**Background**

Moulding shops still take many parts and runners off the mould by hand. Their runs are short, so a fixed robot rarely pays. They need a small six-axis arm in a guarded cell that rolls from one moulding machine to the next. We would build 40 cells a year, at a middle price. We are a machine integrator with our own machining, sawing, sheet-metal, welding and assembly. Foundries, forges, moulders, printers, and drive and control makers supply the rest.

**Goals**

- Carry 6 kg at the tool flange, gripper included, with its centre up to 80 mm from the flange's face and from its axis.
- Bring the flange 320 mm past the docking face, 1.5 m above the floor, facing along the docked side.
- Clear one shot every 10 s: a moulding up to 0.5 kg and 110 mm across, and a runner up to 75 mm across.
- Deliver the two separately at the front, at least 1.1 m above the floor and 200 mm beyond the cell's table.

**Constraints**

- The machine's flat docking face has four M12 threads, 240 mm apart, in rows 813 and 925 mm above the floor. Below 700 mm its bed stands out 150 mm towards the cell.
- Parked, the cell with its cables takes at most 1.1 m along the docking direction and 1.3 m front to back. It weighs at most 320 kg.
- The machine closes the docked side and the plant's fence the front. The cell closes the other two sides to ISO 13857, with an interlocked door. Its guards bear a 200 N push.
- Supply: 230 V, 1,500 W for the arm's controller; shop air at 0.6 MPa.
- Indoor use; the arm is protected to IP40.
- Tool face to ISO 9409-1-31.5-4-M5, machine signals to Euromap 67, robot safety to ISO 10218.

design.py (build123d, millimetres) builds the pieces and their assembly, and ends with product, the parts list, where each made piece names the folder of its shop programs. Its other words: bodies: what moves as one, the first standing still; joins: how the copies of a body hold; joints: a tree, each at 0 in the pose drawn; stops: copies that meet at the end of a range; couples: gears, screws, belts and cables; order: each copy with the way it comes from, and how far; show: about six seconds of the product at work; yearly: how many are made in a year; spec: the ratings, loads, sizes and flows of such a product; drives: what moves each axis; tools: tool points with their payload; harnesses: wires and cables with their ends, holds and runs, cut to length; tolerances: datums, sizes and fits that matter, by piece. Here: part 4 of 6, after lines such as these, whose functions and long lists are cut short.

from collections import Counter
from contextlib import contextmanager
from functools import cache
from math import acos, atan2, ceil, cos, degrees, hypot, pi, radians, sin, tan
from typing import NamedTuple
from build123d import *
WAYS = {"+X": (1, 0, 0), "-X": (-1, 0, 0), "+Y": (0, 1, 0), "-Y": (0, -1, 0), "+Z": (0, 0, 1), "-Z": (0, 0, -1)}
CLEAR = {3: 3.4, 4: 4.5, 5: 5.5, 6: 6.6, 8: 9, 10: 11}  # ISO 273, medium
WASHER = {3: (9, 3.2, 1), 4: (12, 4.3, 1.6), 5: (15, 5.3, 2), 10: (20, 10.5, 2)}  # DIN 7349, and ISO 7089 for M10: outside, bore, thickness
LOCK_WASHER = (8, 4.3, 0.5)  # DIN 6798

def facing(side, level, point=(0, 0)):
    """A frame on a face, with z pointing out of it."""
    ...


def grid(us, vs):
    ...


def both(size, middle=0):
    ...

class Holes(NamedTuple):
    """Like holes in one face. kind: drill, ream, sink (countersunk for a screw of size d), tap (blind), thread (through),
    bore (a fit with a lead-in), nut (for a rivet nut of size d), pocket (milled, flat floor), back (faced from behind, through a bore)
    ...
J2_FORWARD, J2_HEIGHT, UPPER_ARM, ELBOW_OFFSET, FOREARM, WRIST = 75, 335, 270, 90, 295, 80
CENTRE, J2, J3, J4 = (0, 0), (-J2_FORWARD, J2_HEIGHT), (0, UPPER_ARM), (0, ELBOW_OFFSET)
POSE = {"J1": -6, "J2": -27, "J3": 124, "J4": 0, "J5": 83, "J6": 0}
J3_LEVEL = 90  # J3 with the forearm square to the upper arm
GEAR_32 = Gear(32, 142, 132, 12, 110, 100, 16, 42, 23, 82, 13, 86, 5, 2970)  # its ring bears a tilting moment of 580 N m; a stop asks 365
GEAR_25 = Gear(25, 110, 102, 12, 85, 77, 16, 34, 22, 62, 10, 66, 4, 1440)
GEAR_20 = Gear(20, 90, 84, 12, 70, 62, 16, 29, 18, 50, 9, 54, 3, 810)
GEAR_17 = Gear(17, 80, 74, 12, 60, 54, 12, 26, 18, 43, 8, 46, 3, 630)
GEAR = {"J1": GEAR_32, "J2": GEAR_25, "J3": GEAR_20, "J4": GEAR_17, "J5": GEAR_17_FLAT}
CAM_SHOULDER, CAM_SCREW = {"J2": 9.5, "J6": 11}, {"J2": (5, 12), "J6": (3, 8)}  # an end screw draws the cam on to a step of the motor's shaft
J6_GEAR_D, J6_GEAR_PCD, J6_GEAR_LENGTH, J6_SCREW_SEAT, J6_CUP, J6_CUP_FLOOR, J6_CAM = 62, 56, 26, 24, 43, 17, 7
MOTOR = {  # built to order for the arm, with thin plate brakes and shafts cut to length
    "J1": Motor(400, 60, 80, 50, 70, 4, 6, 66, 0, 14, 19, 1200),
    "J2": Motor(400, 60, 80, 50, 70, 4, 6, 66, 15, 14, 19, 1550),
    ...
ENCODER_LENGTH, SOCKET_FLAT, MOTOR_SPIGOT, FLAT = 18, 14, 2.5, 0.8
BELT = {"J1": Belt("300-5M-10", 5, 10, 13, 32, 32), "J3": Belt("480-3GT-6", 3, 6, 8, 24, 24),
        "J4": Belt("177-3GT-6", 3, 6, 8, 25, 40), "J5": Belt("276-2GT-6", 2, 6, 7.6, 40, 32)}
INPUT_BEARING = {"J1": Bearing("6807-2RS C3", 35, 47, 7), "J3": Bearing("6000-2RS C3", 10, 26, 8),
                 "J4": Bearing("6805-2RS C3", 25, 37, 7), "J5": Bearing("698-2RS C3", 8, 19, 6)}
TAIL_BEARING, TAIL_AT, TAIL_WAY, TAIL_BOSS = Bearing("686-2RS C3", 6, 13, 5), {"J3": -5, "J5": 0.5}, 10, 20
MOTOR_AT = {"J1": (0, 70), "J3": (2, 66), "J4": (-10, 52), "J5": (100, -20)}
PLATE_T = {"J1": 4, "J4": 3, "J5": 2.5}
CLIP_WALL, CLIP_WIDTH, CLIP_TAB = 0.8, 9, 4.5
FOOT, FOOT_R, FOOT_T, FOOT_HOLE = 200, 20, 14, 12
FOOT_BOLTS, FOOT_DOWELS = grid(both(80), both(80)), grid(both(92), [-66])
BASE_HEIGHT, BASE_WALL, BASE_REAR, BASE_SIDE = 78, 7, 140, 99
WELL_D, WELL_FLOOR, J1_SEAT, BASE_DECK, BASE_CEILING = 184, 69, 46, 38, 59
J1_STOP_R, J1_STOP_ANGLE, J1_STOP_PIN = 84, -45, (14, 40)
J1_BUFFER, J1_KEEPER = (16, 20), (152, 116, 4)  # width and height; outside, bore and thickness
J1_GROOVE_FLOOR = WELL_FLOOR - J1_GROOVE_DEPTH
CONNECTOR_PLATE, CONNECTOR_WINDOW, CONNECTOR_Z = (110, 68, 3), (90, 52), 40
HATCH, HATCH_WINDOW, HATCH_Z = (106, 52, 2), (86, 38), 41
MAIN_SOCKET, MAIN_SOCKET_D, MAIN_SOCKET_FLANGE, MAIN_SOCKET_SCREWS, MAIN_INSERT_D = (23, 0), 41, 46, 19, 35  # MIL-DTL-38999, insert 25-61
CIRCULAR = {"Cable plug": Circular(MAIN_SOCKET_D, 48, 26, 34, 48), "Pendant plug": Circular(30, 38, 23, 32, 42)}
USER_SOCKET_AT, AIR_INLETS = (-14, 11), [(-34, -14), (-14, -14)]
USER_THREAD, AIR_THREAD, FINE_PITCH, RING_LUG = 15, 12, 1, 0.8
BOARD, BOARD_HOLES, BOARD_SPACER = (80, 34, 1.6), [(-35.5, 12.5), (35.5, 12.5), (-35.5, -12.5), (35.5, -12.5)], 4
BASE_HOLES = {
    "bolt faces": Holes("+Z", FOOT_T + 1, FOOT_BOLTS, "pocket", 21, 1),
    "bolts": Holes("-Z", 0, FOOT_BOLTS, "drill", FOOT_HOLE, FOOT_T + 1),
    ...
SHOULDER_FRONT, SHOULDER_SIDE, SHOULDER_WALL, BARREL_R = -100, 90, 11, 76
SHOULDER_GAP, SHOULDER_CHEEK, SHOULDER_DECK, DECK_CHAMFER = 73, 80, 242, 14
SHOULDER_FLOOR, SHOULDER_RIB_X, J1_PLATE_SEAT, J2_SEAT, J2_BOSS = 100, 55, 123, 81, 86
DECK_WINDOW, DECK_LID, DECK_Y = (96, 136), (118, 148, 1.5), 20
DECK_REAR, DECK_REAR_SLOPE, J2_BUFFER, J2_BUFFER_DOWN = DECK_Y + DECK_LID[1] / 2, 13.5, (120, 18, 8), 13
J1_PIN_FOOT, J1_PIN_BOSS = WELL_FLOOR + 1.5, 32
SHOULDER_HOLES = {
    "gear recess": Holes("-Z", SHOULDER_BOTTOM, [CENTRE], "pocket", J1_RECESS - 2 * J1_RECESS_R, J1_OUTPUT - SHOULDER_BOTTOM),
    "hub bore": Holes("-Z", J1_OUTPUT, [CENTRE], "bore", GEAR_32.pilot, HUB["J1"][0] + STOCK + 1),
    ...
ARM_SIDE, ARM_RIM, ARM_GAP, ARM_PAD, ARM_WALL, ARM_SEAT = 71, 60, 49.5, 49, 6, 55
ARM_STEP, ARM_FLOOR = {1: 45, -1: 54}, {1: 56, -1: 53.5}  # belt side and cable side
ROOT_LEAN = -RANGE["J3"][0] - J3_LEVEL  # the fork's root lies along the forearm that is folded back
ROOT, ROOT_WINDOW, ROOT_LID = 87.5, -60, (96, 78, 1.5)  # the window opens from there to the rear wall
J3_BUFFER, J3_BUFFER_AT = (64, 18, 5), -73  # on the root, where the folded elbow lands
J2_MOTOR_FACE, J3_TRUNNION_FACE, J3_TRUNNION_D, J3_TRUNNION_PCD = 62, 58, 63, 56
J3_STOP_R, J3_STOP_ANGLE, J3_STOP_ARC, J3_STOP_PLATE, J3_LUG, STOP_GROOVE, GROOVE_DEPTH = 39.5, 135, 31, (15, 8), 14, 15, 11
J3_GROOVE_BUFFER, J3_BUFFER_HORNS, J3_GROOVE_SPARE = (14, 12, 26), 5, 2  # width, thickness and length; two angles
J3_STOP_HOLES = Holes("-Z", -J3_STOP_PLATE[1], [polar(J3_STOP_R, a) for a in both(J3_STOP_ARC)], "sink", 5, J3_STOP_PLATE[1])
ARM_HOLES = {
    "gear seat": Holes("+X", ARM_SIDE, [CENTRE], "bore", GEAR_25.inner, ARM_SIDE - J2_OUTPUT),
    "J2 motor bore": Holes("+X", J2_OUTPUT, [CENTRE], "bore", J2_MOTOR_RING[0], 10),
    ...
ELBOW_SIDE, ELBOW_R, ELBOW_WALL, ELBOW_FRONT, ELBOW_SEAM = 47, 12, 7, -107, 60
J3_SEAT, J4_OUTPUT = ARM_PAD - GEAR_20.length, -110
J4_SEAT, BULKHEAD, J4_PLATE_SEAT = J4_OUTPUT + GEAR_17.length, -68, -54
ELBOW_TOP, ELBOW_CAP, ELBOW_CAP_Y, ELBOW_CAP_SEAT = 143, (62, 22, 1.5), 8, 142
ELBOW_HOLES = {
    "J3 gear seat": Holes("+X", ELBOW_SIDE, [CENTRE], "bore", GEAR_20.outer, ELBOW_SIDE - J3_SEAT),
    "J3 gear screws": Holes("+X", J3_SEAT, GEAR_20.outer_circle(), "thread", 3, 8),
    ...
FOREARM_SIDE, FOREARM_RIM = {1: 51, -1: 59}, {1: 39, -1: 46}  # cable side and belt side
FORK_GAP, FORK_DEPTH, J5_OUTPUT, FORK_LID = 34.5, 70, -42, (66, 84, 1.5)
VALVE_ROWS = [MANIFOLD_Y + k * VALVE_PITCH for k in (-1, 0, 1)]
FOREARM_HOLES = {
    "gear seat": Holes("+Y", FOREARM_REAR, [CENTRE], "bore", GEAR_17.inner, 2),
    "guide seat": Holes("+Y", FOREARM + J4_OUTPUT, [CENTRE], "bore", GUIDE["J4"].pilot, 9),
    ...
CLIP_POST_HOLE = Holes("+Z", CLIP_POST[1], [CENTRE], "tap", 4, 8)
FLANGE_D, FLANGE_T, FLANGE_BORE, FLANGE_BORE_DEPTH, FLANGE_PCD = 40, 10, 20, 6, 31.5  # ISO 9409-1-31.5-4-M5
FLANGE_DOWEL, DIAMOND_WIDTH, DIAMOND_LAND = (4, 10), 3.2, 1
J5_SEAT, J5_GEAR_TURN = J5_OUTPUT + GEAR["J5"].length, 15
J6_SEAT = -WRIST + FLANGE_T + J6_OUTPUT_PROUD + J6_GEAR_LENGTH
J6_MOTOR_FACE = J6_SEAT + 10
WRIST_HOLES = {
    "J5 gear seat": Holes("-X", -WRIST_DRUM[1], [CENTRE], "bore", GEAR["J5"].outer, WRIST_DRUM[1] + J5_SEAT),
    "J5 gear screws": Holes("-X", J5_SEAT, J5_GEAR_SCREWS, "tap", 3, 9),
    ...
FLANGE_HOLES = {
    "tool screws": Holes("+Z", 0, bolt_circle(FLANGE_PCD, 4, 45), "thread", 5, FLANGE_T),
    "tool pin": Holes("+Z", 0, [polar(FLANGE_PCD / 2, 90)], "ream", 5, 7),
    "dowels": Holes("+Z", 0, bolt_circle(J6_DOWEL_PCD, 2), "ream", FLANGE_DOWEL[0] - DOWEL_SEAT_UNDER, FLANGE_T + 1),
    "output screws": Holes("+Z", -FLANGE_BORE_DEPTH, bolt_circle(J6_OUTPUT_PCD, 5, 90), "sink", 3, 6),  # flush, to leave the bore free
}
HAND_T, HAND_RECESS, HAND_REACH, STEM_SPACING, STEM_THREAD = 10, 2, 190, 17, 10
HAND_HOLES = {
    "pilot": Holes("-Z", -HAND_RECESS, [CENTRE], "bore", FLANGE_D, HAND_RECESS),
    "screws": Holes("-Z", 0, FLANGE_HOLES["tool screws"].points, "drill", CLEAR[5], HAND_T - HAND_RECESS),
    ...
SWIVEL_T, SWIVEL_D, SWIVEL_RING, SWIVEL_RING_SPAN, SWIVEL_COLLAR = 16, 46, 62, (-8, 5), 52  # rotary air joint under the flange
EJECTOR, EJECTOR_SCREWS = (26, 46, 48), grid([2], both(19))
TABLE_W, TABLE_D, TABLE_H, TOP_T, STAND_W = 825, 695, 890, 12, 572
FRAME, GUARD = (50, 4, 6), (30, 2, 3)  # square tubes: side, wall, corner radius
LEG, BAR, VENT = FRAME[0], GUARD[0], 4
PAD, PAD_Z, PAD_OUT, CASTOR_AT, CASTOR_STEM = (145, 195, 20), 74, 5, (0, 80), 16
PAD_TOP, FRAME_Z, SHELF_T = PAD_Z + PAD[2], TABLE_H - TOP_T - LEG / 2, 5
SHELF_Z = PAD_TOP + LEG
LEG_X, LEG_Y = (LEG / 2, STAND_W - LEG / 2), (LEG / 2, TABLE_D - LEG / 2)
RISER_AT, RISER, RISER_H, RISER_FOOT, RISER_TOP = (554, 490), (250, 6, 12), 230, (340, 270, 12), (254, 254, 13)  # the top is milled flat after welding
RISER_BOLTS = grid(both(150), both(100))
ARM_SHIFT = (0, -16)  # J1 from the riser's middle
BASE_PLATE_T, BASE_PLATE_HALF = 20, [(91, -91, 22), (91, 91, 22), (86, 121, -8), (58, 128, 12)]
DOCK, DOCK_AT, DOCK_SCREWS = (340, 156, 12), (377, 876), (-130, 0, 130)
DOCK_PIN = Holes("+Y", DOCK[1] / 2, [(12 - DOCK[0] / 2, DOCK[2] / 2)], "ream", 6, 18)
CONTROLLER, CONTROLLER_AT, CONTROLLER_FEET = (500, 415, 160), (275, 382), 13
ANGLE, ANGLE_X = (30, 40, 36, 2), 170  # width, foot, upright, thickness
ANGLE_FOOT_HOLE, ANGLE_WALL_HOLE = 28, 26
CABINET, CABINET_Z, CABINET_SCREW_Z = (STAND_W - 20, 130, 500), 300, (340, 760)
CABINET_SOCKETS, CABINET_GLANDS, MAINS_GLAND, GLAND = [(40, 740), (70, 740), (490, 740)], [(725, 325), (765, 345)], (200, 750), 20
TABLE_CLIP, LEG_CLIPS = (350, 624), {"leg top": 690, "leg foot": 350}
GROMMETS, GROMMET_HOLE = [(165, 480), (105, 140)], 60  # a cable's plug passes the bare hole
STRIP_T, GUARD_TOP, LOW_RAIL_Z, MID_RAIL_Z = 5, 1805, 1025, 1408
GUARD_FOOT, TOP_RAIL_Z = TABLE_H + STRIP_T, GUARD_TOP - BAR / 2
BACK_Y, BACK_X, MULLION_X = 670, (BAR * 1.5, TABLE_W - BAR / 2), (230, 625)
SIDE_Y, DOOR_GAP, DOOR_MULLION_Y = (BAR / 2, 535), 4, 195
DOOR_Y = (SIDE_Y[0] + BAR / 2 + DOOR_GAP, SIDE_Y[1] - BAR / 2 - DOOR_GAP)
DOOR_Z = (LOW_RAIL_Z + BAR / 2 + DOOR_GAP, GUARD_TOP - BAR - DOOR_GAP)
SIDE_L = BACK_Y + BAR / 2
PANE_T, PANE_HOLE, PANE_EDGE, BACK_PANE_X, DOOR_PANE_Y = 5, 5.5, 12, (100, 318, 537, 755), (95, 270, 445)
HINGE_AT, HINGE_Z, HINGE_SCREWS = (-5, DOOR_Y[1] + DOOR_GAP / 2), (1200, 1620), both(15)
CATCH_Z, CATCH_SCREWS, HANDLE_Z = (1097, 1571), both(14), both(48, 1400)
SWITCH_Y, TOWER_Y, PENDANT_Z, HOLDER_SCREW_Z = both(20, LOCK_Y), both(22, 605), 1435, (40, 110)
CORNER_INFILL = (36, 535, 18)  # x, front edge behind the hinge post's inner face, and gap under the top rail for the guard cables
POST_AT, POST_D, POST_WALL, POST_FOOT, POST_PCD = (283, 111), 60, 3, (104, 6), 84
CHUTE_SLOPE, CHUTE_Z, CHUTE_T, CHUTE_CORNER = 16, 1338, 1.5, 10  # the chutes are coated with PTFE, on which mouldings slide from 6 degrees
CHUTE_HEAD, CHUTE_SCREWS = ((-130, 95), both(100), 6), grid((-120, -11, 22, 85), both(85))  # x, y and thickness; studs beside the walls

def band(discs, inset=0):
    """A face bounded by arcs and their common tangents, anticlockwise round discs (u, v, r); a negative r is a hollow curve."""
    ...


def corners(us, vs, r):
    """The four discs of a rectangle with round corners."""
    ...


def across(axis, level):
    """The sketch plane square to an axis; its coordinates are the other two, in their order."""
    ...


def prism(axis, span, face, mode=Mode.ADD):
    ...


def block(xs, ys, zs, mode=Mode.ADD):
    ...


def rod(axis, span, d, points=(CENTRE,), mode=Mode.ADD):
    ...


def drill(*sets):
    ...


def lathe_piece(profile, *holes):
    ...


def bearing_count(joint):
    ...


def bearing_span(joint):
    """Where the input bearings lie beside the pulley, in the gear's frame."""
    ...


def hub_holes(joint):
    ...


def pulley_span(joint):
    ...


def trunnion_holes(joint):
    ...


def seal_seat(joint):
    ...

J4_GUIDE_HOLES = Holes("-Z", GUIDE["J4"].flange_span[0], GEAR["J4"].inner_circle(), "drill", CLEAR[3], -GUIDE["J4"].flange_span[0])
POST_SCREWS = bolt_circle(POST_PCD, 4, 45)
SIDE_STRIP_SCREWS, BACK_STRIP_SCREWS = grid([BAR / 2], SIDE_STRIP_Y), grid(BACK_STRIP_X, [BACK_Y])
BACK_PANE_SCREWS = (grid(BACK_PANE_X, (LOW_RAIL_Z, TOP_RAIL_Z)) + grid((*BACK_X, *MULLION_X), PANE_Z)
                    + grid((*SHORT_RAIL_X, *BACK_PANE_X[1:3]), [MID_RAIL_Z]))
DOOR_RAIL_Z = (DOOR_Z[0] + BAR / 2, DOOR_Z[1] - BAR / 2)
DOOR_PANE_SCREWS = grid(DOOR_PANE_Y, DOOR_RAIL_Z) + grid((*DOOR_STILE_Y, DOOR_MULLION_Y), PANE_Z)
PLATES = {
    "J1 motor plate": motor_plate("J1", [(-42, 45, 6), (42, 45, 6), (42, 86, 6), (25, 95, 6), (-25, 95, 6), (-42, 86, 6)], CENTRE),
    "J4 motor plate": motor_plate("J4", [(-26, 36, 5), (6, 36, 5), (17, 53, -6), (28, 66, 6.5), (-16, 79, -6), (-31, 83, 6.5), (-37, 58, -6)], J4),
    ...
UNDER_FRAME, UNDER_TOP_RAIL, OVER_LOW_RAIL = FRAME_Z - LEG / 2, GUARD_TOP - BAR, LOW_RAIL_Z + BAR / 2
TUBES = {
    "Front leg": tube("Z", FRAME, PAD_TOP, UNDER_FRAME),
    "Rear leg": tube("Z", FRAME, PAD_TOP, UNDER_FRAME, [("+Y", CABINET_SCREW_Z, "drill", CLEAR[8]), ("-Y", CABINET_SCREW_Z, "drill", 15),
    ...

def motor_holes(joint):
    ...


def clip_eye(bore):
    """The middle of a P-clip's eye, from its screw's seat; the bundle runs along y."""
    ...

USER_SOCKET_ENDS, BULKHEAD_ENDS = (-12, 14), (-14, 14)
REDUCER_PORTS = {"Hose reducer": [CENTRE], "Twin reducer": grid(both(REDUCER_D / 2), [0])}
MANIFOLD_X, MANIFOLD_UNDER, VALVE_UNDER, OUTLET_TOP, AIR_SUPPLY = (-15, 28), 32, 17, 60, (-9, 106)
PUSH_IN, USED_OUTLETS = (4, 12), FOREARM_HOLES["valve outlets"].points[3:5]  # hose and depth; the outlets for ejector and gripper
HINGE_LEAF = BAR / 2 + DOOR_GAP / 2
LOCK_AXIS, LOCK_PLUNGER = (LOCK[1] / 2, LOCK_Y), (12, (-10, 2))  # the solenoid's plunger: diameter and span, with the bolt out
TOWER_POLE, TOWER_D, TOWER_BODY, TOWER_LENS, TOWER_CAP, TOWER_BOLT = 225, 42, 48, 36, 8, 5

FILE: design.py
CONTROLLER_FRONT, CONTROLLER_BEZEL = CONTROLLER[0] / 2, 5
HOOD_SCREWS = grid(both(CONTROLLER_FRONT - 14), both(147))
CONTROLLER_HOLES = [Holes(side, way * CONTROLLER[1] / 2, [(ANGLE_X - CONTROLLER_AT[0], ANGLE_WALL_HOLE)], "tap", 5, 10) for side, way in (("-Y", -1), ("+Y", 1))]
MACHINE_PORT, PENDANT_PORT, FILTER = (50, 95), (-160, 128), (both(235), (42, 160))


def make_controller():
    length, width, height = CONTROLLER
    with BuildPart() as case:
        block(both(length / 2), both(width / 2), (CONTROLLER_FEET, CONTROLLER_FEET + height))
        fillet(case.edges().filter_by(Axis.X), 4)
        for x in both(CONTROLLER_FRONT - CONTROLLER_BEZEL):  # seams between the hood and the two end panels
            with BuildSketch(across("X", x)), Locations((0, CONTROLLER_FEET + height / 2)):
                Rectangle(width + 2, height + 2)
                RectangleRounded(width - 2, height - 2, 3, mode=Mode.SUBTRACT)
            extrude(amount=0.5, both=True, mode=Mode.SUBTRACT)
        with Locations(*on_face("+Z", CONTROLLER_FEET + height + 1, HOOD_SCREWS)):
            Cone(4.5, 3, 2)
            Box(4, 1, 2, mode=Mode.SUBTRACT)
            Box(1, 4, 2, mode=Mode.SUBTRACT)
        rod("Z", (0, CONTROLLER_FEET), 30, grid(both(length / 2 - 40), both(width / 2 - 40)))
        block(FILTER[0], (-width / 2, 3 - width / 2), FILTER[1], Mode.SUBTRACT)
        for ys, zs in (((-125, -20), (95, 155)), ((100, 190), (70, 150))):  # operating panel and option slots
            block((CONTROLLER_FRONT - 3, CONTROLLER_FRONT), ys, zs, Mode.SUBTRACT)
        rod("X", (0, CONTROLLER_FRONT + 6), 16, grid((-105, -72, -40), (110, 138)))
        for plug, port in zip(CIRCULAR.values(), (MACHINE_PORT, PENDANT_PORT)):
            rod("X", (0, CONTROLLER_FRONT + 18), plug.shell, [port])
        drill(*CONTROLLER_HOLES)
    return case.part


def make_air_filter():
    face = -CONTROLLER[1] / 2
    with BuildPart() as mat:
        block(FILTER[0], (face - 2, face + 3), FILTER[1])
        for x in range(-184, 185, 92):
            block(both(40, x), (face - 2, face), (FILTER[1][0] + 8, FILTER[1][1] - 8), Mode.SUBTRACT)
    return mat.part


CABINET_X, REGULATOR_AT = both(CABINET[0] / 2, STAND_W / 2), (TABLE_D + 55, 590)
CABINET_HOLES = [Holes("-Y", TABLE_D, grid(LEG_X, CABINET_SCREW_Z), "tap", 8, 16),
                 Holes("+X", CABINET_X[1], grid(both(32, REGULATOR_AT[0]), [REGULATOR_AT[1] + 30]), "tap", 5, 10),
                 Holes("-X", CABINET_X[0], [(TABLE_D + 35, LEG_CLIPS["leg top"])], "tap", 4, 10)]


def make_cabinet():
    back, top = TABLE_D + CABINET[1], CABINET_Z + CABINET[2]
    with BuildPart() as cabinet:
        prism("Y", (TABLE_D, back - 18), band(corners(CABINET_X, (CABINET_Z, top), 4)))
        prism("Y", (back - 18, back - 16), band(corners(CABINET_X, (CABINET_Z, top), 8), 4))
        prism("Y", (back - 16, back), band(corners(CABINET_X, (CABINET_Z, top), 4)))
        rod("Y", (back, back + 22), 48, [(CABINET_X[0] + 70, top - 80)])  # main switch
        rod("Y", (back, back + 6), 26, [(CABINET_X[0] + 35, top - 250)])  # lock
        rod("Z", (top, top + 12), 16, CABINET_SOCKETS)
        rod("X", (CABINET_X[0] - GLAND, CABINET_X[0]), 20, CABINET_GLANDS)
        rod("Z", (CABINET_Z - GLAND, CABINET_Z), 20, [MAINS_GLAND])
        block((380, 475), both(22, TABLE_D + 55), (CABINET_Z - 28, CABINET_Z))  # Euromap 67 socket for the moulding machine
        drill(*CABINET_HOLES)
    return cabinet.part


def make_regulator():
    """x = 0 is the back of its bracket."""
    with BuildPart() as unit:
        block((0, 2), both(42), (0, 40))
        block((0, 50), both(20), both(20))
        rod("Z", (-95, 0), 36, [(30, 0)])
        rod("Z", (0, 58), 30, [(30, 0)])
        rod("Y", (-38, 55), 18, [(30, 0)])
        rod("X", (50, 64), 38)
        for length, d in ((20, 14), (34, 10)):  # the nipple for shop air
            rod("Z", (-length, 0), d, [(30, -29)])
        rod("X", (0, 2), CLEAR[5], grid(both(32), [30]), Mode.SUBTRACT)
    return unit.part


def make_insert():
    return lathe_piece([(3, 0), (4, 0), (4, -4), (3, -4)])


# ================================================================ the plan: where each copy goes, on which body, and when

CELL = Location()
ON_RISER = Pos(*RISER_AT, TABLE_H)
ON_BASE = ON_RISER * Pos(*ARM_SHIFT, RISER_H + BASE_PLATE_T)
ON_SHOULDER = ON_BASE * Rot(0, 0, POSE["J1"])
ON_ARM = ON_SHOULDER * Pos(0, *J2) * Rot(POSE["J2"], 0, 0)
ON_ELBOW = ON_ARM * Pos(0, *J3) * Rot(POSE["J3"] - J3_LEVEL, 0, 0)
ON_FOREARM = ON_ELBOW * Pos(0, -FOREARM, ELBOW_OFFSET) * Rot(0, -POSE["J4"], 0)
ON_WRIST = ON_FOREARM * Rot(POSE["J5"], 0, 0)
ON_FLANGE = ON_WRIST * facing("-Y", -WRIST) * Rot(0, 0, POSE["J6"])
ON_CHUTE = Pos(*POST_AT, CHUTE_Z) * Rot(CHUTE_SLOPE, 0, 0)
LINK = {"cell": CELL, "door": CELL, "shoulder": ON_SHOULDER, "upper arm": ON_ARM, "elbow": ON_ELBOW, "forearm": ON_FOREARM,
        "wrist": ON_WRIST, "flange": ON_FLANGE}
FLIP = Rot(180, 0, 0)
PLACES, BODIES, JOINS, STEPS, SCREWS, CLIPS, PLUGS, EARTHS, MOTOR_PLACE = {}, {"cell": []}, [], [[]], {}, {}, {}, {}, {}


def point(place):
    return [round(v, 3) for v in place.position]


def heading(place, way="+Z"):
    return [round(v, 6) for v in (place * Pos(WAYS[way])).position - place.position]


def copy(name, body, *places):
    """Lists copies of a piece on a body, and gives their names."""
    listed = PLACES.setdefault(name, [])
    names = [f"{name}-{len(listed) + k + 1}" for k in range(len(places))]
    listed += places
    BODIES.setdefault(body, []).extend(names)
    return names


def put(names, frame=CELL, way="+Z", travel=60, then=()):
    """One step of the order: the copies come from that side of the frame; then: further moves outward, as (frame, way, travel)."""
    step = {"put": names}
    if then:
        step["path"] = [[round(v * far, 3) for v in heading(at, side)] for at, side, far in [(frame, way, travel), *then]]
    elif STEPS[-1]:
        step |= {"from": heading(frame, way), "travel": travel}
    STEPS[-1].append(step)
    return names


def fit(name, body, place, way="+Z", travel=60):
    return put(copy(name, body, place), place, way, travel)[0]


@contextmanager
def group(name, *way_in, **more):
    """What is put inside is built aside, and then goes in as one."""
    STEPS.append([])
    yield
    steps = STEPS.pop()
    STEPS[-1].append({"group": name, "steps": steps})
    put(["@" + name], *way_in, **more)


def join(how, first, *others):
    JOINS.extend([first, other, how] for other in others)


def screw(name, standard, body, frame, places, travel=0, then=()):
    SCREWS[name] = standard
    return put(copy(name, body, *(frame * p for p in places)), frame * places[0], "+Z", travel or int(standard.split("x")[1]) + 4, then)


def washered(name, standard, body, frame, places):
    """Screws with a washer under each head."""
    d, length = (int(v) for v in standard.split(" M")[1].split("x"))
    put(copy(f"M{d} washer", body, *(frame * p for p in places)), frame * places[0], "+Z", 8)
    screw(name, standard, body, frame, [p * Pos(0, 0, WASHER[d][2]) for p in places], length + 1)


def rivet_nuts(*tubes):
    """They are set in the thin walls after welding and painting."""
    for piece in tubes:
        name, number = piece.rsplit("-", 1)
        for holes in (h for h in TUBES[name].holes if h.kind == "nut"):
            places = [PLACES[name][int(number) - 1] * at for at in holes.places()]
            for nut in put(copy(f"M{holes.d} rivet nut", "door" if name.startswith("Door") else "cell", *places), places[0], "+Z", 20):
                join("stake", nut, piece)


def earth_screw(label, place):
    """It clamps nothing but a ring lug, on a toothed washer that bites into the metal; the wire leaves along the frame's y."""
    fit("Lock washer", "cell", place, travel=8)
    lug = place * Pos(0, 0, LOCK_WASHER[2])
    EARTHS[label] = (screw("Earth screw", "ISO7380 M4x8", "cell", lug, [Pos(0, 0, RING_LUG)])[0], lug)


def on_face(side, level, points):
    return [facing(side, level, p) for p in points]


def on_wall(holes):
    """A point on the wall of each hole, half way down."""
    return [point(at * Pos(holes.d / 2, 0)) for at in holes.places(-holes.depth / 2)]


def weld(name, body, place, way, *to):
    """A tube or plate is laid in the jig from that side of the cell, and MIG-welded to its neighbours."""
    piece = put(copy(name, body, place), CELL, way)[0]
    join("weld", piece, *to)
    return piece


def fit_clip(label, bore, body, frame, seat, turn, then=()):
    place = frame * seat * Rot(0, 0, turn)
    CLIPS[label] = (*put(copy(f"Cable clip {bore}", body, place), place, "+Z", 12, then), place * clip_eye(bore))
    screw("Clip screw", "ISO7380 M4x6", body, place, [Pos(0, 0, 2 * CLIP_WALL)], 8, then)


def fit_plug(label, place, socket):
    PLUGS[label] = (fit("Pendant plug" if label == "pendant" else "Cable plug", "cell", place, travel=14), place, socket)


def fit_gear(joint, place, hat_body, ring_body, way="+Z", ring_turn=0):
    """A strain-wave unit without its wave generator, with the O-ring in its hat; its other face gets liquid gasket."""
    with group(f"{joint} gear", place, way, 60):
        put(copy(f"{joint} flexspline", hat_body, place) + copy(f"{joint} circular spline", ring_body, place * Rot(0, 0, ring_turn)))
        fit(f"O ring {GEAR[joint].size}", hat_body, place * Pos(0, 0, 0.575), "-Z", 10)


def fit_cam(joint, place, way):
    """The wave generator is screwed on to the motor's shaft before motor and gear meet."""
    (d, length), body = CAM_SCREW[joint], f"{joint} rotor"
    fit(f"{joint} wave generator", body, place, way)
    face = CAM_SHOULDER[joint] + (GEAR[joint].cam if joint in GEAR else J6_CAM)
    washered(f"{joint} cam screw", f"ISO4762 M{d}x{length}", body, MOTOR_PLACE[joint], [Pos(0, 0, face)])


def fit_seal(joint, body, guide_place):
    join("press", fit(f"{joint} shaft seal", body, guide_place * Pos(0, 0, seal_seat(joint))), f"{joint} cable guide-1")  # stretched on


def fit_bearing(name, place, inner_body, outer_body, housing, way, how="press"):
    """how: glue, for an outer ring that slides in with retaining compound."""
    inner, outer = put(copy(f"{name} inner ring", inner_body, place) + copy(f"{name} outer ring", outer_body, place), place, way, 50)
    join(how, outer, housing)
    return inner


def fit_pulley(name, joint, body, place, travel=20):
    fit(name, body, place, travel=travel)
    bore = MOTOR[joint].shaft if "motor" in name else INPUT_BEARING[joint].bore
    screw("Pulley set screw", "ISO4026 M4x5", body, place, [facing("+X", bore / 2 - FLAT + 5, (0, BELT[joint].pulley / 2))])


def motor_copies(joint, body, place):
    MOTOR_PLACE[joint] = place
    parts = ["motor", "stator", "encoder"] + ["brake"] * bool(MOTOR[joint].brake)
    return [name for part in parts for name in copy(f"{joint} {part}", body, place)] + copy(f"{joint} rotor", f"{joint} rotor", place)


def build_motor(joint, body, place, plate=None):
    """On the bench: the motor gets its slotted plate and its pulley."""
    motor = MOTOR[joint]
    put(motor_copies(joint, body, place))
    if plate:
        put(copy(f"{joint} motor plate", body, plate), place, "+Z", 25)
        screw(f"{joint} motor screw", f"ISO4762 M{motor.screw}x{ceil(motor.flange + PLATE_T[joint])}", body, place,
              on_face("-Z", -motor.flange, motor_holes(joint).points))
    fit_pulley(f"{joint} motor pulley", joint, f"{joint} rotor", place * Pos(0, 0, motor.reach - BELT[joint].pulley))


def fit_input(joint, body, place, screws, then=()):
    """Hub, bearings, input shaft, wave generator and pulley go in as one; the hub's screws also hold the link to the circular spline."""
    with group(f"{joint} input", place, "+Z", 70, then=then):
        hub = fit(f"{joint} hub", body, place)
        rings = [fit_bearing(f"{joint} input", place * Pos(0, 0, bearing_span(joint)[1] - (k + 1) * INPUT_BEARING[joint].width),
                             f"{joint} input", body, hub, "-Z", "glue") for k in range(bearing_count(joint))]
        join("press", fit(f"{joint} input shaft", f"{joint} input", place, "-Z"), *rings, fit(f"{joint} wave generator", f"{joint} input", place, "-Z"))
        fit_pulley(f"{joint} input pulley", joint, f"{joint} input", place * Pos(0, 0, pulley_span(joint)[0]))
    screw(f"{joint} hub screw", screws, body, place, hub_holes(joint).places(), 70, then)


def fit_belt(joint, body, axis, gear_place):
    # the belt is endless: it is laid over its pulleys while the motor is loose, which is then drawn tight and screwed down
    level = tuple((LINK[body].inverse() * gear_place * Pos(0, 0, sum(pulley_span(joint)) / 2)).position)["XYZ".index(axis)]
    STEPS[-1].append({"put": copy(f"{joint} belt", body, LINK[body] * across(axis, level).location), "in_place": "threaded"})


def fit_trunnion(joint, body, place, screws):
    fit(f"{joint} trunnion", body, place, travel=40)
    screw(f"{joint} trunnion screw", screws, body, place, trunnion_holes(joint)[0].places())


def fit_cover(name, body, holes, standard, seat, slide=0):
    way_in = [(LINK[body], "+Z", slide)] * bool(slide) + [(LINK[body], holes.side, 60)]
    put(copy(name, body, LINK[body]), *way_in[0], then=way_in[1:])
    screw(f"M{holes.d} cover screw", standard, body, LINK[body], holes.places(seat))


# ---- the table is welded
legs = [weld(name, "cell", Pos(x, y, PAD_TOP), "+Z") for name, x, y in [("Front leg", LEG_X[0], LEG_Y[0])]]
RAIL_Z, TURNED_ROUND = PAD_TOP + LEG / 2, Rot(0, 0, 180)
front_rail = weld("Shelf rail", "cell", Pos(LEG, LEG_Y[0], RAIL_Z), "+X", legs[0])
legs.append(weld("Front leg", "cell", Pos(LEG_X[1], LEG_Y[0], PAD_TOP), "+X", front_rail))
side_rails = [weld("Cross rail", "cell", at, "+Y", leg) for at, leg in
              zip((Pos(LEG_X[0], TABLE_D - LEG, RAIL_Z) * TURNED_ROUND, Pos(LEG_X[1], LEG, RAIL_Z)), legs)]
legs += [weld("Rear leg", "cell", Pos(x, LEG_Y[1], PAD_TOP), "+Y", rail) for x, rail in zip(LEG_X, side_rails)]
rear_rail = weld("Shelf rail", "cell", Pos(STAND_W - LEG, LEG_Y[1], RAIL_Z) * TURNED_ROUND, "+Y", *legs[2:])
weld("Shelf", "cell", Pos(0, 0, SHELF_Z), "+Z", front_rail, rear_rail, *side_rails)
STEPS[-1][-1]["travel"] = TABLE_H
PAD_TURNS = (Rot(0, 0, 0), Rot(0, 180, 0), FLIP, TURNED_ROUND)
PAD_MIDDLES = [Pos(x, y, PAD_Z + PAD[2] / 2) * turn for (y, x), turn in zip(grid(LEG_Y, LEG_X), PAD_TURNS)]
for middle, leg in zip(PAD_MIDDLES, legs):
    weld("Corner pad", "cell", middle * Pos(0, 0, -PAD[2] / 2), "-Z", leg)
long_rails = [weld("Long rail", "cell", Pos(0, LEG_Y[0], FRAME_Z), "+Z", *legs[:2]),
              weld("Long rail", "cell", Pos(TABLE_W, LEG_Y[1], FRAME_Z) * TURNED_ROUND, "+Z", *legs[2:])]
top_rails = [weld(name, "cell", Pos(x, y, FRAME_Z), "+Z", *long_rails)
             for name, x, y in (("Left rail", LEG_X[0], 0), ("Cross rail", LEG_X[1], LEG), ("Right rail", TABLE_W - LEG / 2, 0))]
weld("Table top", "cell", Pos(0, 0, TABLE_H - TOP_T), "+Z", *long_rails, *top_rails)

# ---- castors, feet, riser and docking plate
for middle in PAD_MIDDLES:
    under = Pos(*point(middle * Pos(*CASTOR_AT))[:2])
    put(copy("Castor fork", "cell", under) + copy("Castor wheel", "cell", under), CELL, "-Z", 20)
for number, (x, y) in enumerate(grid(LEG_X, LEG_Y), 1):
    with group(f"foot {number}", CELL, "-Z", 40):
        fit("Levelling foot", "cell", Pos(x, y))
        fit("Foot nut", "cell", Pos(x, y, PAD_Z - 14.8))
with group("riser"):
    riser = weld("Riser tube", "cell", ON_RISER * Pos(0, 0, RISER_FOOT[2]), "+Z")
    weld("Riser foot", "cell", ON_RISER, "-Z", riser)
    weld("Riser top", "cell", ON_RISER * Pos(0, 0, RISER_H - RISER_TOP[2]), "+Z", riser)
washered("Riser bolt", "ISO4762 M10x25", "cell", ON_RISER, on_face("+Z", RISER_FOOT[2], RISER_BOLTS))
fit("Base plate", "cell", ON_BASE * Pos(0, 0, -BASE_PLATE_T))
for at in on_face("+Z", -32, FOOT_DOWELS):
    join("press", fit("Base dowel", "cell", ON_BASE * at), "Riser top-1")  # m6 in H7, both at their nominal size
ON_DOCK = facing("+X", TABLE_W, DOCK_AT)
rivet_nuts(top_rails[2])
fit("Docking plate", "cell", ON_DOCK)
screw("Docking screw", "ISO10642 M8x30", "cell", ON_DOCK, PLATES["Docking plate"].holes[0].places())
join("press", fit("Docking pin", "cell", ON_DOCK * DOCK_PIN.places(1 - DOCK_PIN.depth)[0]), "Docking plate-1")  # m6 in H7
for at in GROMMETS:
    fit("Grommet", "cell", Pos(*at, TABLE_H), travel=20)

# ---- the arm is built from the base out; every screw in it gets thread locker, and every fitting thread sealant
J1_GEAR = ON_BASE * Pos(0, 0, J1_SEAT)
J1_HUB = ON_SHOULDER * Pos(0, 0, J1_SEAT)
J2_GEAR = ON_SHOULDER * facing("-X", J2_SEAT + GEAR_25.ring, J2)
J3_GEAR = ON_ELBOW * facing("+X", J3_SEAT)
J3_HUB = ON_ARM * facing("+X", J3_SEAT, J3)
J4_GEAR = ON_ELBOW * facing("-Y", J4_SEAT, J4)
J4_SHAFT = J4_GEAR * Rot(0, 0, 90)
J5_GEAR = ON_WRIST * facing("-X", J5_SEAT) * Rot(0, 0, J5_GEAR_TURN)
J5_HUB = ON_FOREARM * facing("-X", J5_SEAT)
J6_GEAR = ON_WRIST * facing("-Y", J6_SEAT)
J4_GUIDE = ON_FOREARM * FOREARM_HOLES["screw face"].places()[0]
J1_STOP = ON_BASE * Pos(0, 0, J1_GROOVE_FLOOR) * Rot(0, 0, J1_STOP_ANGLE)
J3_STOP = ON_ARM * facing("+X", -ARM_RIM, J3) * Rot(0, 0, J3_STOP_ANGLE)
J2_STOPS = [ON_SHOULDER * Pos(0, SHOULDER_FRONT + DECK_CHAMFER / 2, SHOULDER_DECK - DECK_CHAMFER / 2) * Rot(45, 0, 0),
            ON_SHOULDER * Pos(0, DECK_REAR, SHOULDER_DECK) * Rot(-DECK_REAR_SLOPE, 0, 0) * Pos(0, J2_BUFFER_DOWN)]
ON_CONNECTORS = ON_BASE * facing("+Y", BASE_REAR, (0, CONNECTOR_Z))
ON_HATCH = ON_BASE * facing("-X", -BASE_SIDE, (0, HATCH_Z))
ON_BOARD = ON_BASE * facing("+X", BOARD_SPACER - BASE_SIDE, (0, HATCH_Z))
ON_ROOT = ON_ARM * Rot(-ROOT_LEAN, 0, 0)
MAIN_INLET, USER_INLET, *AIR_INLET = (ON_CONNECTORS * Pos(*at, CONNECTOR_PLATE[2]) for at in (MAIN_SOCKET, USER_SOCKET_AT, *AIR_INLETS))
USER_OUTLET, AIR_OUTLET = (ON_FOREARM * FOREARM_HOLES[name].places()[0] for name in ("user socket", "air outlet"))
INNER_MOUTH = facing("-Z", BULKHEAD_ENDS[0])
ON_EJECTOR = ON_FOREARM * Pos(FOREARM_SIDE[1], 0, 0)
ON_SWIVEL, ON_HAND = ON_WRIST * facing("-Y", -WRIST), ON_FLANGE * Pos(0, 0, SWIVEL_T)
*STEMS, ON_GRIPPER = [ON_HAND * Pos(*at, -HAND_RECESS) for at in HAND_HOLES["stems"].points + HAND_HOLES["gripper"].points]

with group("arm", CELL, "+Z", 30):
    # J1
    join("glue", fit("Base", "cell", ON_BASE), fit("J1 cable guide", "cell", J1_GEAR))
    fit_seal("J1", "cell", J1_GEAR)
    fit_clip("base", 14, "cell", ON_BASE, BASE_HOLES["clip"].places()[0], 0)
    earth_screw("base", ON_BASE * BASE_HOLES["earth"].places()[0] * TURNED_ROUND)
    fit_gear("J1", J1_GEAR, "cell", "shoulder", "+Z", POSE["J1"])
    with group("J1 stop", J1_STOP, "+Z", 45):
        dog = fit("J1 stop dog", "cell", J1_STOP)
        for at in (J1_STOP, J1_STOP * Pos(0, 0, J1_BUFFER[1]) * FLIP):
            join("glue", fit("J1 buffer", "cell", at, travel=35), dog)
    fit("J1 stop keeper", "cell", J1_GEAR * Pos(0, 0, GEAR_32.ring))
    screw("J1 gear screw", "ISO4762 M5x35", "cell", ON_BASE, BASE_HOLES["gear screws"].places(GEAR_32.ring + J1_KEEPER[2]))
    with group("shoulder"):
        fit("Shoulder", "shoulder", ON_SHOULDER)
        join("press", fit("J1 stop pin", "shoulder", ON_SHOULDER * Pos(*SHOULDER_HOLES["stop"].points[0], J1_PIN_FOOT), "-Z", 40), "Shoulder-1")
    fit_input("J1", "shoulder", J1_HUB, "ISO10642 M5x30", then=[(ON_SHOULDER, "+Y", 10), (ON_SHOULDER, "+X", 170)])
    with group("J1 motor", ON_SHOULDER, "+Z", 17.5, then=[(ON_SHOULDER, "-Y", 70), (ON_SHOULDER, "+X", 160)]):
        build_motor("J1", "shoulder", ON_SHOULDER * facing("-Z", J1_PLATE_SEAT + PLATE_T["J1"], MOTOR_AT["J1"]), ON_SHOULDER * Pos(0, 0, J1_PLATE_SEAT))
    fit_belt("J1", "shoulder", "Z", J1_HUB)
    screw("J1 plate screw", "ISO4762 M4x12", "shoulder", ON_SHOULDER, SHOULDER_HOLES["motor plate"].places(PLATE_T["J1"]))
    fit("Deck lid", "shoulder", ON_SHOULDER * Pos(0, DECK_Y, SHOULDER_DECK), travel=180)
    screw("Lid screw", "ISO7380 M3x6", "shoulder", ON_SHOULDER, SHOULDER_HOLES["lid"].places(DECK_LID[2]))
    screw("Access plug", "ISO4026 M6x6", "shoulder", ON_SHOULDER, SHOULDER_HOLES["plug"].places())
    for at in J2_STOPS:
        join("glue", fit("J2 buffer", "shoulder", at), "Shoulder-1")
    fit_clip("rib", 14, "shoulder", ON_SHOULDER, SHOULDER_HOLES["rib clip"].places()[0], 0)
    fit_clip("shoulder", 13, "shoulder", ON_SHOULDER, SHOULDER_HOLES["clip"].places()[0], 150)

    # J2
    put(copy("Upper arm", "upper arm", ON_ARM), ON_SHOULDER, "+Z", 170)
    fit_gear("J2", J2_GEAR, "shoulder", "upper arm", "-Z", ROOT_LEAN - POSE["J2"])
    screw("J2 output screw", "ISO4762 M4x14", "upper arm", ON_ARM, on_face("-X", J2_MOTOR_FACE, ARM_HOLES["output screws"].points), 180)
    gear_screws = SHOULDER_HOLES["gear screws"].places(GEAR_25.ring)
    screw("J2 gear screw", "ISO4762 M4x30", "shoulder", ON_SHOULDER, gear_screws[::3])
    with group("J2 motor", ON_ARM, "-X", 210):  # it goes in and is drawn with its wave generator on, while the gear stays
        put(motor_copies("J2", "upper arm", ON_ROOT * facing("+X", J2_MOTOR_FACE)))
        join("glue", fit("J2 motor ring", "upper arm", MOTOR_PLACE["J2"], travel=25), "J2 motor-1")
        fit_cam("J2", J2_GEAR * Rot(0, 0, ROOT_LEAN - POSE["J2"]), "-Z")
    screw("J2 motor screw", "ISO4762 M4x12", "upper arm", ON_ARM, on_face("-X", J2_MOTOR_FACE - MOTOR["J2"].flange, ARM_HOLES["J2 motor"].points), 180)
    fit("J2 gear cap", "shoulder", J2_GEAR * FLIP)
    screw("J2 gear screw", "ISO4762 M4x30", "shoulder", ON_SHOULDER,
          [at * Pos(0, 0, PLATES["J2 gear cap"].thickness) for k, at in enumerate(gear_screws) if k % 3])
    fit_bearing("J2 support", ON_ARM * ARM_HOLES["motor way"].places()[0], "shoulder", "upper arm", "Upper arm-1", "+Z")
    fit_trunnion("J2", "shoulder", ON_SHOULDER * facing("-X", -J2_SEAT, J2), "ISO4762 M4x12")

    # J3, and the J4 drive in the elbow
    with group("J3 motor", ON_ARM, "-X", 19, then=[(ON_ROOT, "+Z", 300)]):
        build_motor("J3", "upper arm", ON_ARM * facing("+X", ARM_PAD, MOTOR_AT["J3"]) * Rot(0, 0, -ROOT_LEAN))
    washered("J3 motor screw", "ISO7380 M4x12", "upper arm", ON_ARM, ARM_HOLES["J3 motor"].places())
    put(copy("Root lid", "upper arm", ON_ROOT * Pos(0, 0, ROOT)), ON_ARM, "+Z", 260)
    screw("Root lid screw", "ISO7380 M3x6", "upper arm", ON_ARM, ARM_HOLES["lid"].places(ROOT_LID[2]))
    join("glue", fit("J3 buffer", "upper arm", ON_ROOT * Pos(0, J3_BUFFER_AT, ROOT), travel=220), "Upper arm-1")
    with group("elbow", ON_ARM, "+Z", 170):
        casting = fit("Elbow", "elbow", ON_ELBOW)
        fit_bearing("J3 support", ON_ELBOW * ELBOW_HOLES["cable way"].places()[0], "upper arm", "elbow", casting, "+Z")
        join("glue", fit("J3 groove buffer", "elbow", ON_ELBOW * facing("+X", GROOVE_DEPTH - ELBOW_SIDE - J3_GROOVE_BUFFER[1]), "-Z", 15), casting)
        fit_bearing("Tail bearing", J3_GEAR * Pos(0, 0, TAIL_AT["J3"]), "J3 input", "elbow", casting, "+Z")
        fit_gear("J3", J3_GEAR, "elbow", "upper arm", "+Z", J3_LEVEL - POSE["J3"])
        screw("J3 gear screw", "ISO4762 M3x25", "elbow", ON_ELBOW, ELBOW_HOLES["J3 gear screws"].places(GEAR_20.ring))
        fit_gear("J4", J4_GEAR, "elbow", "forearm")
        screw("J4 gear screw", "ISO4762 M3x25", "elbow", ON_ELBOW, ELBOW_HOLES["J4 gear screws"].places(GEAR_17.ring))
        with group("J4 input", J4_SHAFT, "+Z", 70):  # its bearings pass through the flexspline ahead of the cam
            shaft = fit("J4 input shaft", "J4 input", J4_SHAFT)
            rings = [fit_bearing("J4 input", J4_GEAR * Pos(0, 0, -k * INPUT_BEARING["J4"].width), "J4 input", "elbow", casting, "-Z", "glue") for k in (1, 2)]
            join("press", shaft, *rings, fit("J4 wave generator", "J4 input", J4_SHAFT))
        fit_pulley("J4 input pulley", "J4", "J4 input", J4_SHAFT * Pos(0, 0, pulley_span("J4")[1]) * FLIP, 140)
        screw("Access plug", "ISO4026 M6x6", "elbow", ON_ELBOW, ELBOW_HOLES["key way"].places())
        with group("J4 motor", ON_ELBOW, "+Y", 140):
            face = J4_PLATE_SEAT + PLATE_T["J4"]
            build_motor("J4", "elbow", ON_ELBOW * facing("-Y", face, MOTOR_AT["J4"]), ON_ELBOW * facing("-Y", face))
        fit_belt("J4", "elbow", "Y", J4_GEAR)
        screw("J4 plate screw", "ISO4762 M4x10", "elbow", ON_ELBOW, ELBOW_HOLES["motor plate"].places(PLATE_T["J4"]))
        for label, seat, turn in zip(("elbow out", "elbow in"), ELBOW_HOLES["clips"].places(), (0, 180)):
            fit_clip(label, 11, "elbow", ON_ELBOW, seat, turn, then=[(ON_ELBOW, "-Z", 10), (ON_ELBOW, "+Y", 50)])
        fit("Elbow cap", "elbow", ON_ELBOW * Pos(0, ELBOW_CAP_Y, ELBOW_CAP_SEAT))
        screw("Lid screw", "ISO7380 M3x6", "elbow", ON_ELBOW, ELBOW_HOLES["cap"].places(ELBOW_CAP[2]))
    fit_input("J3", "upper arm", J3_HUB, "ISO10642 M3x16")
    fit_belt("J3", "upper arm", "X", J3_HUB)
    fit_trunnion("J3", "upper arm", ON_ARM * facing("-X", -J3_TRUNNION_FACE, J3), "ISO7380 M3x8")
    fit("J3 stop", "upper arm", J3_STOP, "-Z", 30)
    screw("J3 stop screw", "ISO10642 M5x16", "upper arm", J3_STOP, J3_STOP_HOLES.places())
    fit_clip("upper arm", 13, "upper arm", ON_ARM, ARM_HOLES["clip"].places()[0], 180)

    # J4 output, J5 drive and valves
    fit("Forearm", "forearm", ON_FOREARM, "-Y", 70)
    with group("J4 guide", J4_GUIDE, "-Z", 300):
        fit("J4 cable guide", "forearm", J4_GUIDE)
        fit_seal("J4", "forearm", J4_GUIDE)
    screw("J4 output screw", "ISO4762 M3x16", "forearm", J4_GUIDE, J4_GUIDE_HOLES.places())
    fit("Fork lid", "forearm", ON_FOREARM * facing("-Y", FORK_DEPTH), travel=130)
    screw("Lid screw", "ISO7380 M3x6", "forearm", ON_FOREARM, FOREARM_HOLES["lid"].places(FORK_LID[2]))
    post = ON_FOREARM * FOREARM_HOLES["clip"].places()[0]
    fit("Clip post", "forearm", post, travel=90)
    fit_clip("forearm", 11, "forearm", post, CLIP_POST_HOLE.places()[0], 90)
    join("press", fit("Air bulkhead", "forearm", AIR_OUTLET, travel=20),  # the fitting's collet grips the stem
         *put(copy("Twin reducer", "forearm", AIR_OUTLET * INNER_MOUTH), ON_FOREARM, "-Z", 14, then=[(ON_FOREARM, "+X", 90)]))
    put(copy("Valve manifold", "forearm", ON_FOREARM) + copy("Valve", "forearm", *(ON_FOREARM * Pos(0, y) for y in VALVE_ROWS)),
        ON_FOREARM, "-Z", 28, then=[(ON_FOREARM, "+X", 80)])
    screw("Manifold screw", "ISO7380 M3x10", "forearm", ON_FOREARM, FOREARM_HOLES["manifold"].places())
    for at in on_face("+Z", OUTLET_TOP, [p for p in FOREARM_HOLES["valve outlets"].points if p not in USED_OUTLETS]):
        join("press", fit("Blanking plug", "forearm", ON_FOREARM * at, travel=15), "Valve manifold-1")  # the fitting's collet grips it
    screw("Access plug", "ISO4026 M6x6", "forearm", ON_FOREARM, FOREARM_HOLES["plugs"].places())
    fit("User socket", "forearm", USER_OUTLET, travel=20)
    with group("J5 motor", ON_FOREARM, "-X", 80):
        build_motor("J5", "forearm", ON_FOREARM * facing("-X", -FOREARM_RIM[-1], MOTOR_AT["J5"]) * Rot(0, 0, 90),
                    ON_FOREARM * facing("+X", -FOREARM_RIM[-1] - PLATE_T["J5"]))

    # the wrist, with J6
    with group("wrist", ON_FOREARM, "-Y", 110):
        casting = fit("Wrist housing", "wrist", ON_WRIST)
        fit_bearing("J5 support", ON_WRIST * WRIST_HOLES["cable way"].places()[0], "forearm", "wrist", casting, "+Z")
        fit_bearing("Tail bearing", J5_GEAR * Pos(0, 0, TAIL_AT["J5"]), "J5 input", "wrist", casting, "+Z")
        fit_gear("J5", J5_GEAR, "wrist", "forearm", "+Z", POSE["J5"] - J5_GEAR_TURN)
        screw("J5 gear screw", "ISO4762 M3x20", "wrist", ON_WRIST, WRIST_HOLES["J5 gear screws"].places(GEAR["J5"].ring))
        put(motor_copies("J6", "wrist", ON_WRIST * facing("-Y", J6_MOTOR_FACE)), ON_WRIST, "+Y", 100)
        screw("J6 motor screw", "ISO4762 M3x10", "wrist", ON_WRIST, WRIST_HOLES["motor"].places(MOTOR["J6"].flange))
        fit_cam("J6", J6_GEAR, "+Z")
        put(copy("J6 circular spline", "wrist", J6_GEAR) + copy("J6 flexspline", "flange", J6_GEAR), J6_GEAR)
        screw("J6 gear screw", "ISO4762 M3x30", "wrist", ON_WRIST, WRIST_HOLES["J6 gear screws"].places(J6_SCREW_SEAT))
        with group("flange", ON_FLANGE):
            flange = fit("Tool flange", "flange", ON_FLANGE)
            for at in FLANGE_HOLES["dowels"].places(-FLANGE_T - FLANGE_DOWEL[1] / 2):
                join("press", fit("Flange dowel", "flange", ON_FLANGE * at, "-Z", 12), flange)  # with its lands along the pitch circle
            join("press", fit("Tool pin", "flange", ON_FLANGE * FLANGE_HOLES["tool pin"].places(-6)[0], travel=12), flange)  # m6 in H7
        screw("Flange screw", "ISO10642 M3x12", "flange", ON_FLANGE, FLANGE_HOLES["output screws"].places())
    fit_input("J5", "forearm", J5_HUB, "ISO10642 M3x12")
    fit_belt("J5", "forearm", "X", J5_HUB)
    screw("J5 plate screw", "ISO7380 M4x10", "forearm", ON_FOREARM, FOREARM_HOLES["motor plate"].places(PLATE_T["J5"]))
    fit_trunnion("J5", "forearm", ON_FOREARM * facing("+X", FOREARM_RIM[1]), "ISO10642 M3x8")
    fit_clip("cheek", 5, "forearm", ON_FOREARM, FOREARM_HOLES["wrist clip"].places()[0], 90)

    # the looms are plugged together, and the covers close over them
    with group("connector plate", ON_CONNECTORS, "+Z", 40):
        fit("Connector plate", "cell", ON_CONNECTORS)
        put(copy("Main socket", "cell", MAIN_INLET) + copy("Contact insert", "cell", MAIN_INLET), MAIN_INLET)
        screw("Socket screw", "ISO7380 M3x6", "cell", ON_CONNECTORS, PLATES["Connector plate"].holes[0].places(3))
        fit("User socket", "cell", USER_INLET)
        for at, reducer in zip(AIR_INLET, REDUCER_PORTS):
            join("press", fit("Air bulkhead", "cell", at), fit(reducer, "cell", at * INNER_MOUTH, travel=15))
    screw("Base plate screw", "ISO7380 M4x8", "cell", ON_BASE, BASE_HOLES["connector plate"].places(CONNECTOR_PLATE[2]))
    with group("battery hatch", ON_HATCH, "+Z", 45):
        hatch = fit("Battery hatch", "cell", ON_HATCH)
        for at in on_face("-Z", HATCH[2], BOARD_HOLES):
            join("press", fit("Board standoff", "cell", ON_HATCH * at, "-Z", 12), hatch)  # self-clinching
        fit("Encoder board", "cell", ON_BOARD)
        screw("Board screw", "ISO7380 M3x6", "cell", ON_BOARD, on_face("+Z", BOARD[2], BOARD_HOLES))
    screw("Base plate screw", "ISO7380 M4x8", "cell", ON_BASE, BASE_HOLES["hatch"].places(HATCH[2]))
    fit_cover("Wrist cap", "wrist", WRIST_HOLES["cap"], "ISO4762 M3x8", 3)
    with group("forearm cable cover", ON_FOREARM, "+X", 40):
        cover = fit("Forearm cable cover", "forearm", ON_FOREARM)
        for at in on_face("+X", 0, EJECTOR_SCREWS):
            join("press", fit("Insert", "forearm", ON_EJECTOR * at, travel=8), cover)  # knurled, and melted in
    screw("M3 cover screw", "ISO4762 M3x8", "forearm", ON_FOREARM, FOREARM_HOLES["cable cover"].places(4))
    fit_cover("Forearm belt cover", "forearm", FOREARM_HOLES["belt cover"], "ISO4762 M3x8", 4)
    fit_cover("Tail cover", "elbow", ELBOW_HOLES["tail cover"], "ISO4762 M3x8", 3)
    fit_cover("Arm belt cover", "upper arm", ARM_HOLES["belt cover"], "ISO4762 M3x8", 3, BARREL_R + 2 - ARM_STEP[1])
    fit_cover("Arm cable cover", "upper arm", ARM_HOLES["cable cover"], "ISO4762 M3x8", 3, BARREL_R + 2 - ARM_STEP[-1])
    fit_cover("Right shoulder cover", "shoulder", SHOULDER_HOLES["right cover"], "ISO4762 M4x12", 4)
    fit_cover("Left shoulder cover", "shoulder", SHOULDER_HOLES["left cover"], "ISO4762 M4x12", 4)
for pair in (FOOT_BOLTS[:2], FOOT_BOLTS[2:]):
    washered("Foot bolt", "ISO4762 M10x50", "cell", ON_BASE, on_face("+Z", FOOT_T, pair))
fit_plug("arm", MAIN_INLET * Rot(0, 0, 75), "Main socket-1")

# ---- the hand
put(copy("Swivel core", "flange", ON_FLANGE) + copy("Swivel ring", "wrist", ON_SWIVEL), ON_FLANGE, "+Z", 45)
screw("Swivel screw", "ISO4762 M3x20", "wrist", ON_SWIVEL, on_face("+Z", SWIVEL_RING_SPAN[0] + 4, WRIST_HOLES["swivel"].points), 45)
with group("hand", ON_HAND, "+Z", 20):
    fit("Hand bar", "flange", ON_HAND)
    for at in STEMS:
        join("snap", fit("Suction stem", "flange", at, "-Z", 80), fit("Suction cup", "flange", at, travel=15))
    put(copy("Gripper body", "flange", ON_GRIPPER) + copy("Gripper jaw", "jaw", ON_GRIPPER), ON_GRIPPER)
    fit("Gripper nut", "flange", ON_GRIPPER * FLIP, travel=30)
screw("Hand screw", "ISO4762 M5x30", "flange", ON_HAND, FLANGE_HOLES["tool screws"].places(HAND_T - HAND_RECESS))
fit("Ejector", "forearm", ON_EJECTOR, "+X")
screw("Ejector screw", "ISO4762 M3x12", "forearm", ON_EJECTOR, on_face("+X", 8, EJECTOR_SCREWS))
fit("Sensor plug", "forearm", USER_OUTLET, travel=12)

# ---- the guards
with group("back guard"):
    corner = weld("Back corner post", "cell", Pos(BACK_X[0], BACK_Y, GUARD_FOOT), "+Y")
    low = weld("Back low rail", "cell", Pos(2 * BAR, BACK_Y, LOW_RAIL_Z), "+Y", corner)
    end = weld("Back end post", "cell", Pos(BACK_X[1], BACK_Y, GUARD_FOOT), "+Y", low)
    mullions = [weld("Back mullion", "cell", Pos(x, BACK_Y, OVER_LOW_RAIL), "+Y", low) for x in MULLION_X]
    mid_rails = [weld("Short mid rail", "cell", Pos(2 * BAR, BACK_Y, MID_RAIL_Z), "+Y", corner, mullions[0]),
                 weld("Long mid rail", "cell", Pos(MULLION_X[0] + BAR / 2, BACK_Y, MID_RAIL_Z), "+Y", *mullions),
                 weld("Short mid rail", "cell", Pos(MULLION_X[1] + BAR / 2, BACK_Y, MID_RAIL_Z), "+Y", end, mullions[1])]
    rail = weld("Back top rail", "cell", Pos(BAR, BACK_Y, TOP_RAIL_Z), "+Z", corner, end, *mullions)
    strip = weld("Back strip", "cell", Pos(0, 0, TABLE_H), "-Z", corner, end)
    weld("Back infill", "cell", facing("-Y", SIDE_L - GUARD[2]), "+Y", corner, end, low, strip)
    weld("Corner infill", "cell", facing("+X", CORNER_INFILL[0]), "-Y", corner)
    rivet_nuts(corner, low, end, *mullions, *mid_rails, rail)
screw("Table screw", "ISO4762 M6x16", "cell", CELL, on_face("+Z", GUARD_FOOT, BACK_STRIP_SCREWS))
with group("side guard"):
    latch = weld("Latch post", "cell", Pos(BAR / 2, SIDE_Y[0], GUARD_FOOT), "-X")
    low = weld("Side low rail", "cell", Pos(BAR / 2, BAR, LOW_RAIL_Z), "-X", latch)
    hinge = weld("Hinge post", "cell", Pos(BAR / 2, SIDE_Y[1], GUARD_FOOT), "-X", low)
    rail = weld("Side top rail", "cell", Pos(BAR / 2, 0, TOP_RAIL_Z), "+Z", latch, hinge)
    strip = weld("Side strip", "cell", Pos(0, 0, TABLE_H), "-Z", latch, hinge)
    weld("Side infill", "cell", facing("+X", GUARD[2]), "-X", latch, hinge, low, strip)
    rivet_nuts(latch, hinge, rail)
screw("Table screw", "ISO4762 M6x16", "cell", CELL, on_face("+Z", GUARD_FOOT, SIDE_STRIP_SCREWS),
      then=[(CELL, "+X", 60), (CELL, "+Z", GUARD_TOP - TABLE_H)])  # from inside, under the low rail
screw("Guard screw", "ISO7380 M4x12", "cell", CELL, [facing("-X", BAR - GUARD[1], (BACK_Y, TOP_RAIL_Z))])
join("press", fit("Tube cap", "cell", Pos(BAR / 2, SIDE_L, TOP_RAIL_Z), "+Y"), rail)  # its ribs grip
fit("Back pane", "cell", facing("-Y", SIDE_L + PANE_T), "-Z")
put(copy("Pane screw", "cell", *on_face("+Y", SIDE_L + PANE_T, BACK_PANE_SCREWS)), CELL, "+Y", 20)
with group("door", CELL, "-X"):
    low = weld("Door bottom rail", "door", Pos(BAR / 2, DOOR_Y[0], DOOR_RAIL_Z[0]), "-X")
    stiles = [weld(name, "door", Pos(BAR / 2, y, z), "-X", low) for name, y, z in (
        ("Door latch stile", DOOR_Y[0] + BAR / 2, DOOR_Z[0]), ("Door hinge stile", DOOR_Y[1] - BAR / 2, DOOR_Z[0]),
        ("Door mullion", DOOR_MULLION_Y, DOOR_Z[0] + BAR))]
    top = weld("Door top rail", "door", Pos(BAR / 2, DOOR_Y[0], DOOR_RAIL_Z[1]), "+Z", *stiles)
    rivet_nuts(low, *stiles, top)
    fit("Door pane", "door", facing("+X", -PANE_T), "-Z")
    put(copy("Pane screw", "door", *on_face("-X", -PANE_T, DOOR_PANE_SCREWS)), CELL, "-X", 20)
    fit("Door handle", "door", Pos(0, DOOR_Y[0] + BAR / 2, sum(HANDLE_Z) / 2), "-X")
    screw("Long guard screw", "ISO7380 M4x16", "door", CELL, on_face("-X", -6, grid([DOOR_Y[0] + BAR / 2], HANDLE_Z)))
    for z in HINGE_Z:
        put(copy("Hinge door leaf", "door", Pos(*HINGE_AT, z)) + copy("Hinge post leaf", "cell", Pos(*HINGE_AT, z)), CELL, "-X")
        screw("Guard screw", "ISO7380 M4x12", "door", Pos(*HINGE_AT, z), on_face("-X", 2.5, grid([-HINGE_LEAF], HINGE_SCREWS)))
for z in HINGE_Z:
    screw("Guard screw", "ISO7380 M4x12", "cell", Pos(*HINGE_AT, z), on_face("-X", 2.5, grid([HINGE_LEAF], HINGE_SCREWS)))
for z in CATCH_Z:
    fit("Door catch", "cell", Pos(BAR, SIDE_Y[0], z), "+X")
    screw("Guard screw", "ISO7380 M4x12", "cell", Pos(BAR, SIDE_Y[0], z), on_face("+X", 4, grid([0], CATCH_SCREWS)))
ON_LOCK = Pos(BAR, 0, TOP_RAIL_Z)
fit("Lock keeper", "door", Pos(BAR, 0, DOOR_RAIL_Z[1]), "+X")
put(copy("Door lock", "cell", ON_LOCK) + copy("Lock bolt", "bolt", ON_LOCK * Pos(*LOCK_AXIS)))
for body, z in (("cell", TOP_RAIL_Z), ("door", DOOR_RAIL_Z[1])):
    screw("Long guard screw", "ISO7380 M4x16", body, Pos(BAR, 0, z), on_face("+X", 6, grid(SWITCH_Y, [0])))
ON_TOWER = Pos(BAR / 2, sum(TOWER_Y) / 2, GUARD_TOP)
TOWER_STACK = {"Tower pole": 0, "Tower body": TOWER_POLE, **{name: TOWER_POLE + TOWER_BODY + k * TOWER_LENS
                                                            for k, name in enumerate(("Green lens", "Amber lens", "Red lens", "Tower cap"))}}
put([name for piece, z in TOWER_STACK.items() for name in copy(piece, "cell", ON_TOWER * Pos(0, 0, z))])
screw("Guard screw", "ISO7380 M4x12", "cell", CELL, on_face("+Z", GUARD_TOP + 5, grid([BAR / 2], TOWER_Y)))

# ---- post and chutes
with group("post"):
    post = weld("Post", "cell", Pos(*POST_AT, TABLE_H + POST_FOOT[1]), "+Z")
    weld("Post foot", "cell", Pos(*POST_AT, TABLE_H), "-Z", post)
    weld("Post head", "cell", ON_CHUTE * Pos(0, 0, -CHUTE_HEAD[2]), "+Z", post)
for pair, way in ((POST_SCREWS[:2], "+Y"), (POST_SCREWS[2:], "-Y")):  # from behind and from the front, under the post's head
    screw("Table screw", "ISO4762 M6x16", "cell", Pos(*POST_AT, TABLE_H), on_face("+Z", POST_FOOT[1], pair),
          then=[(CELL, way, 110), (CELL, "+Z", GUARD_TOP - TABLE_H)])
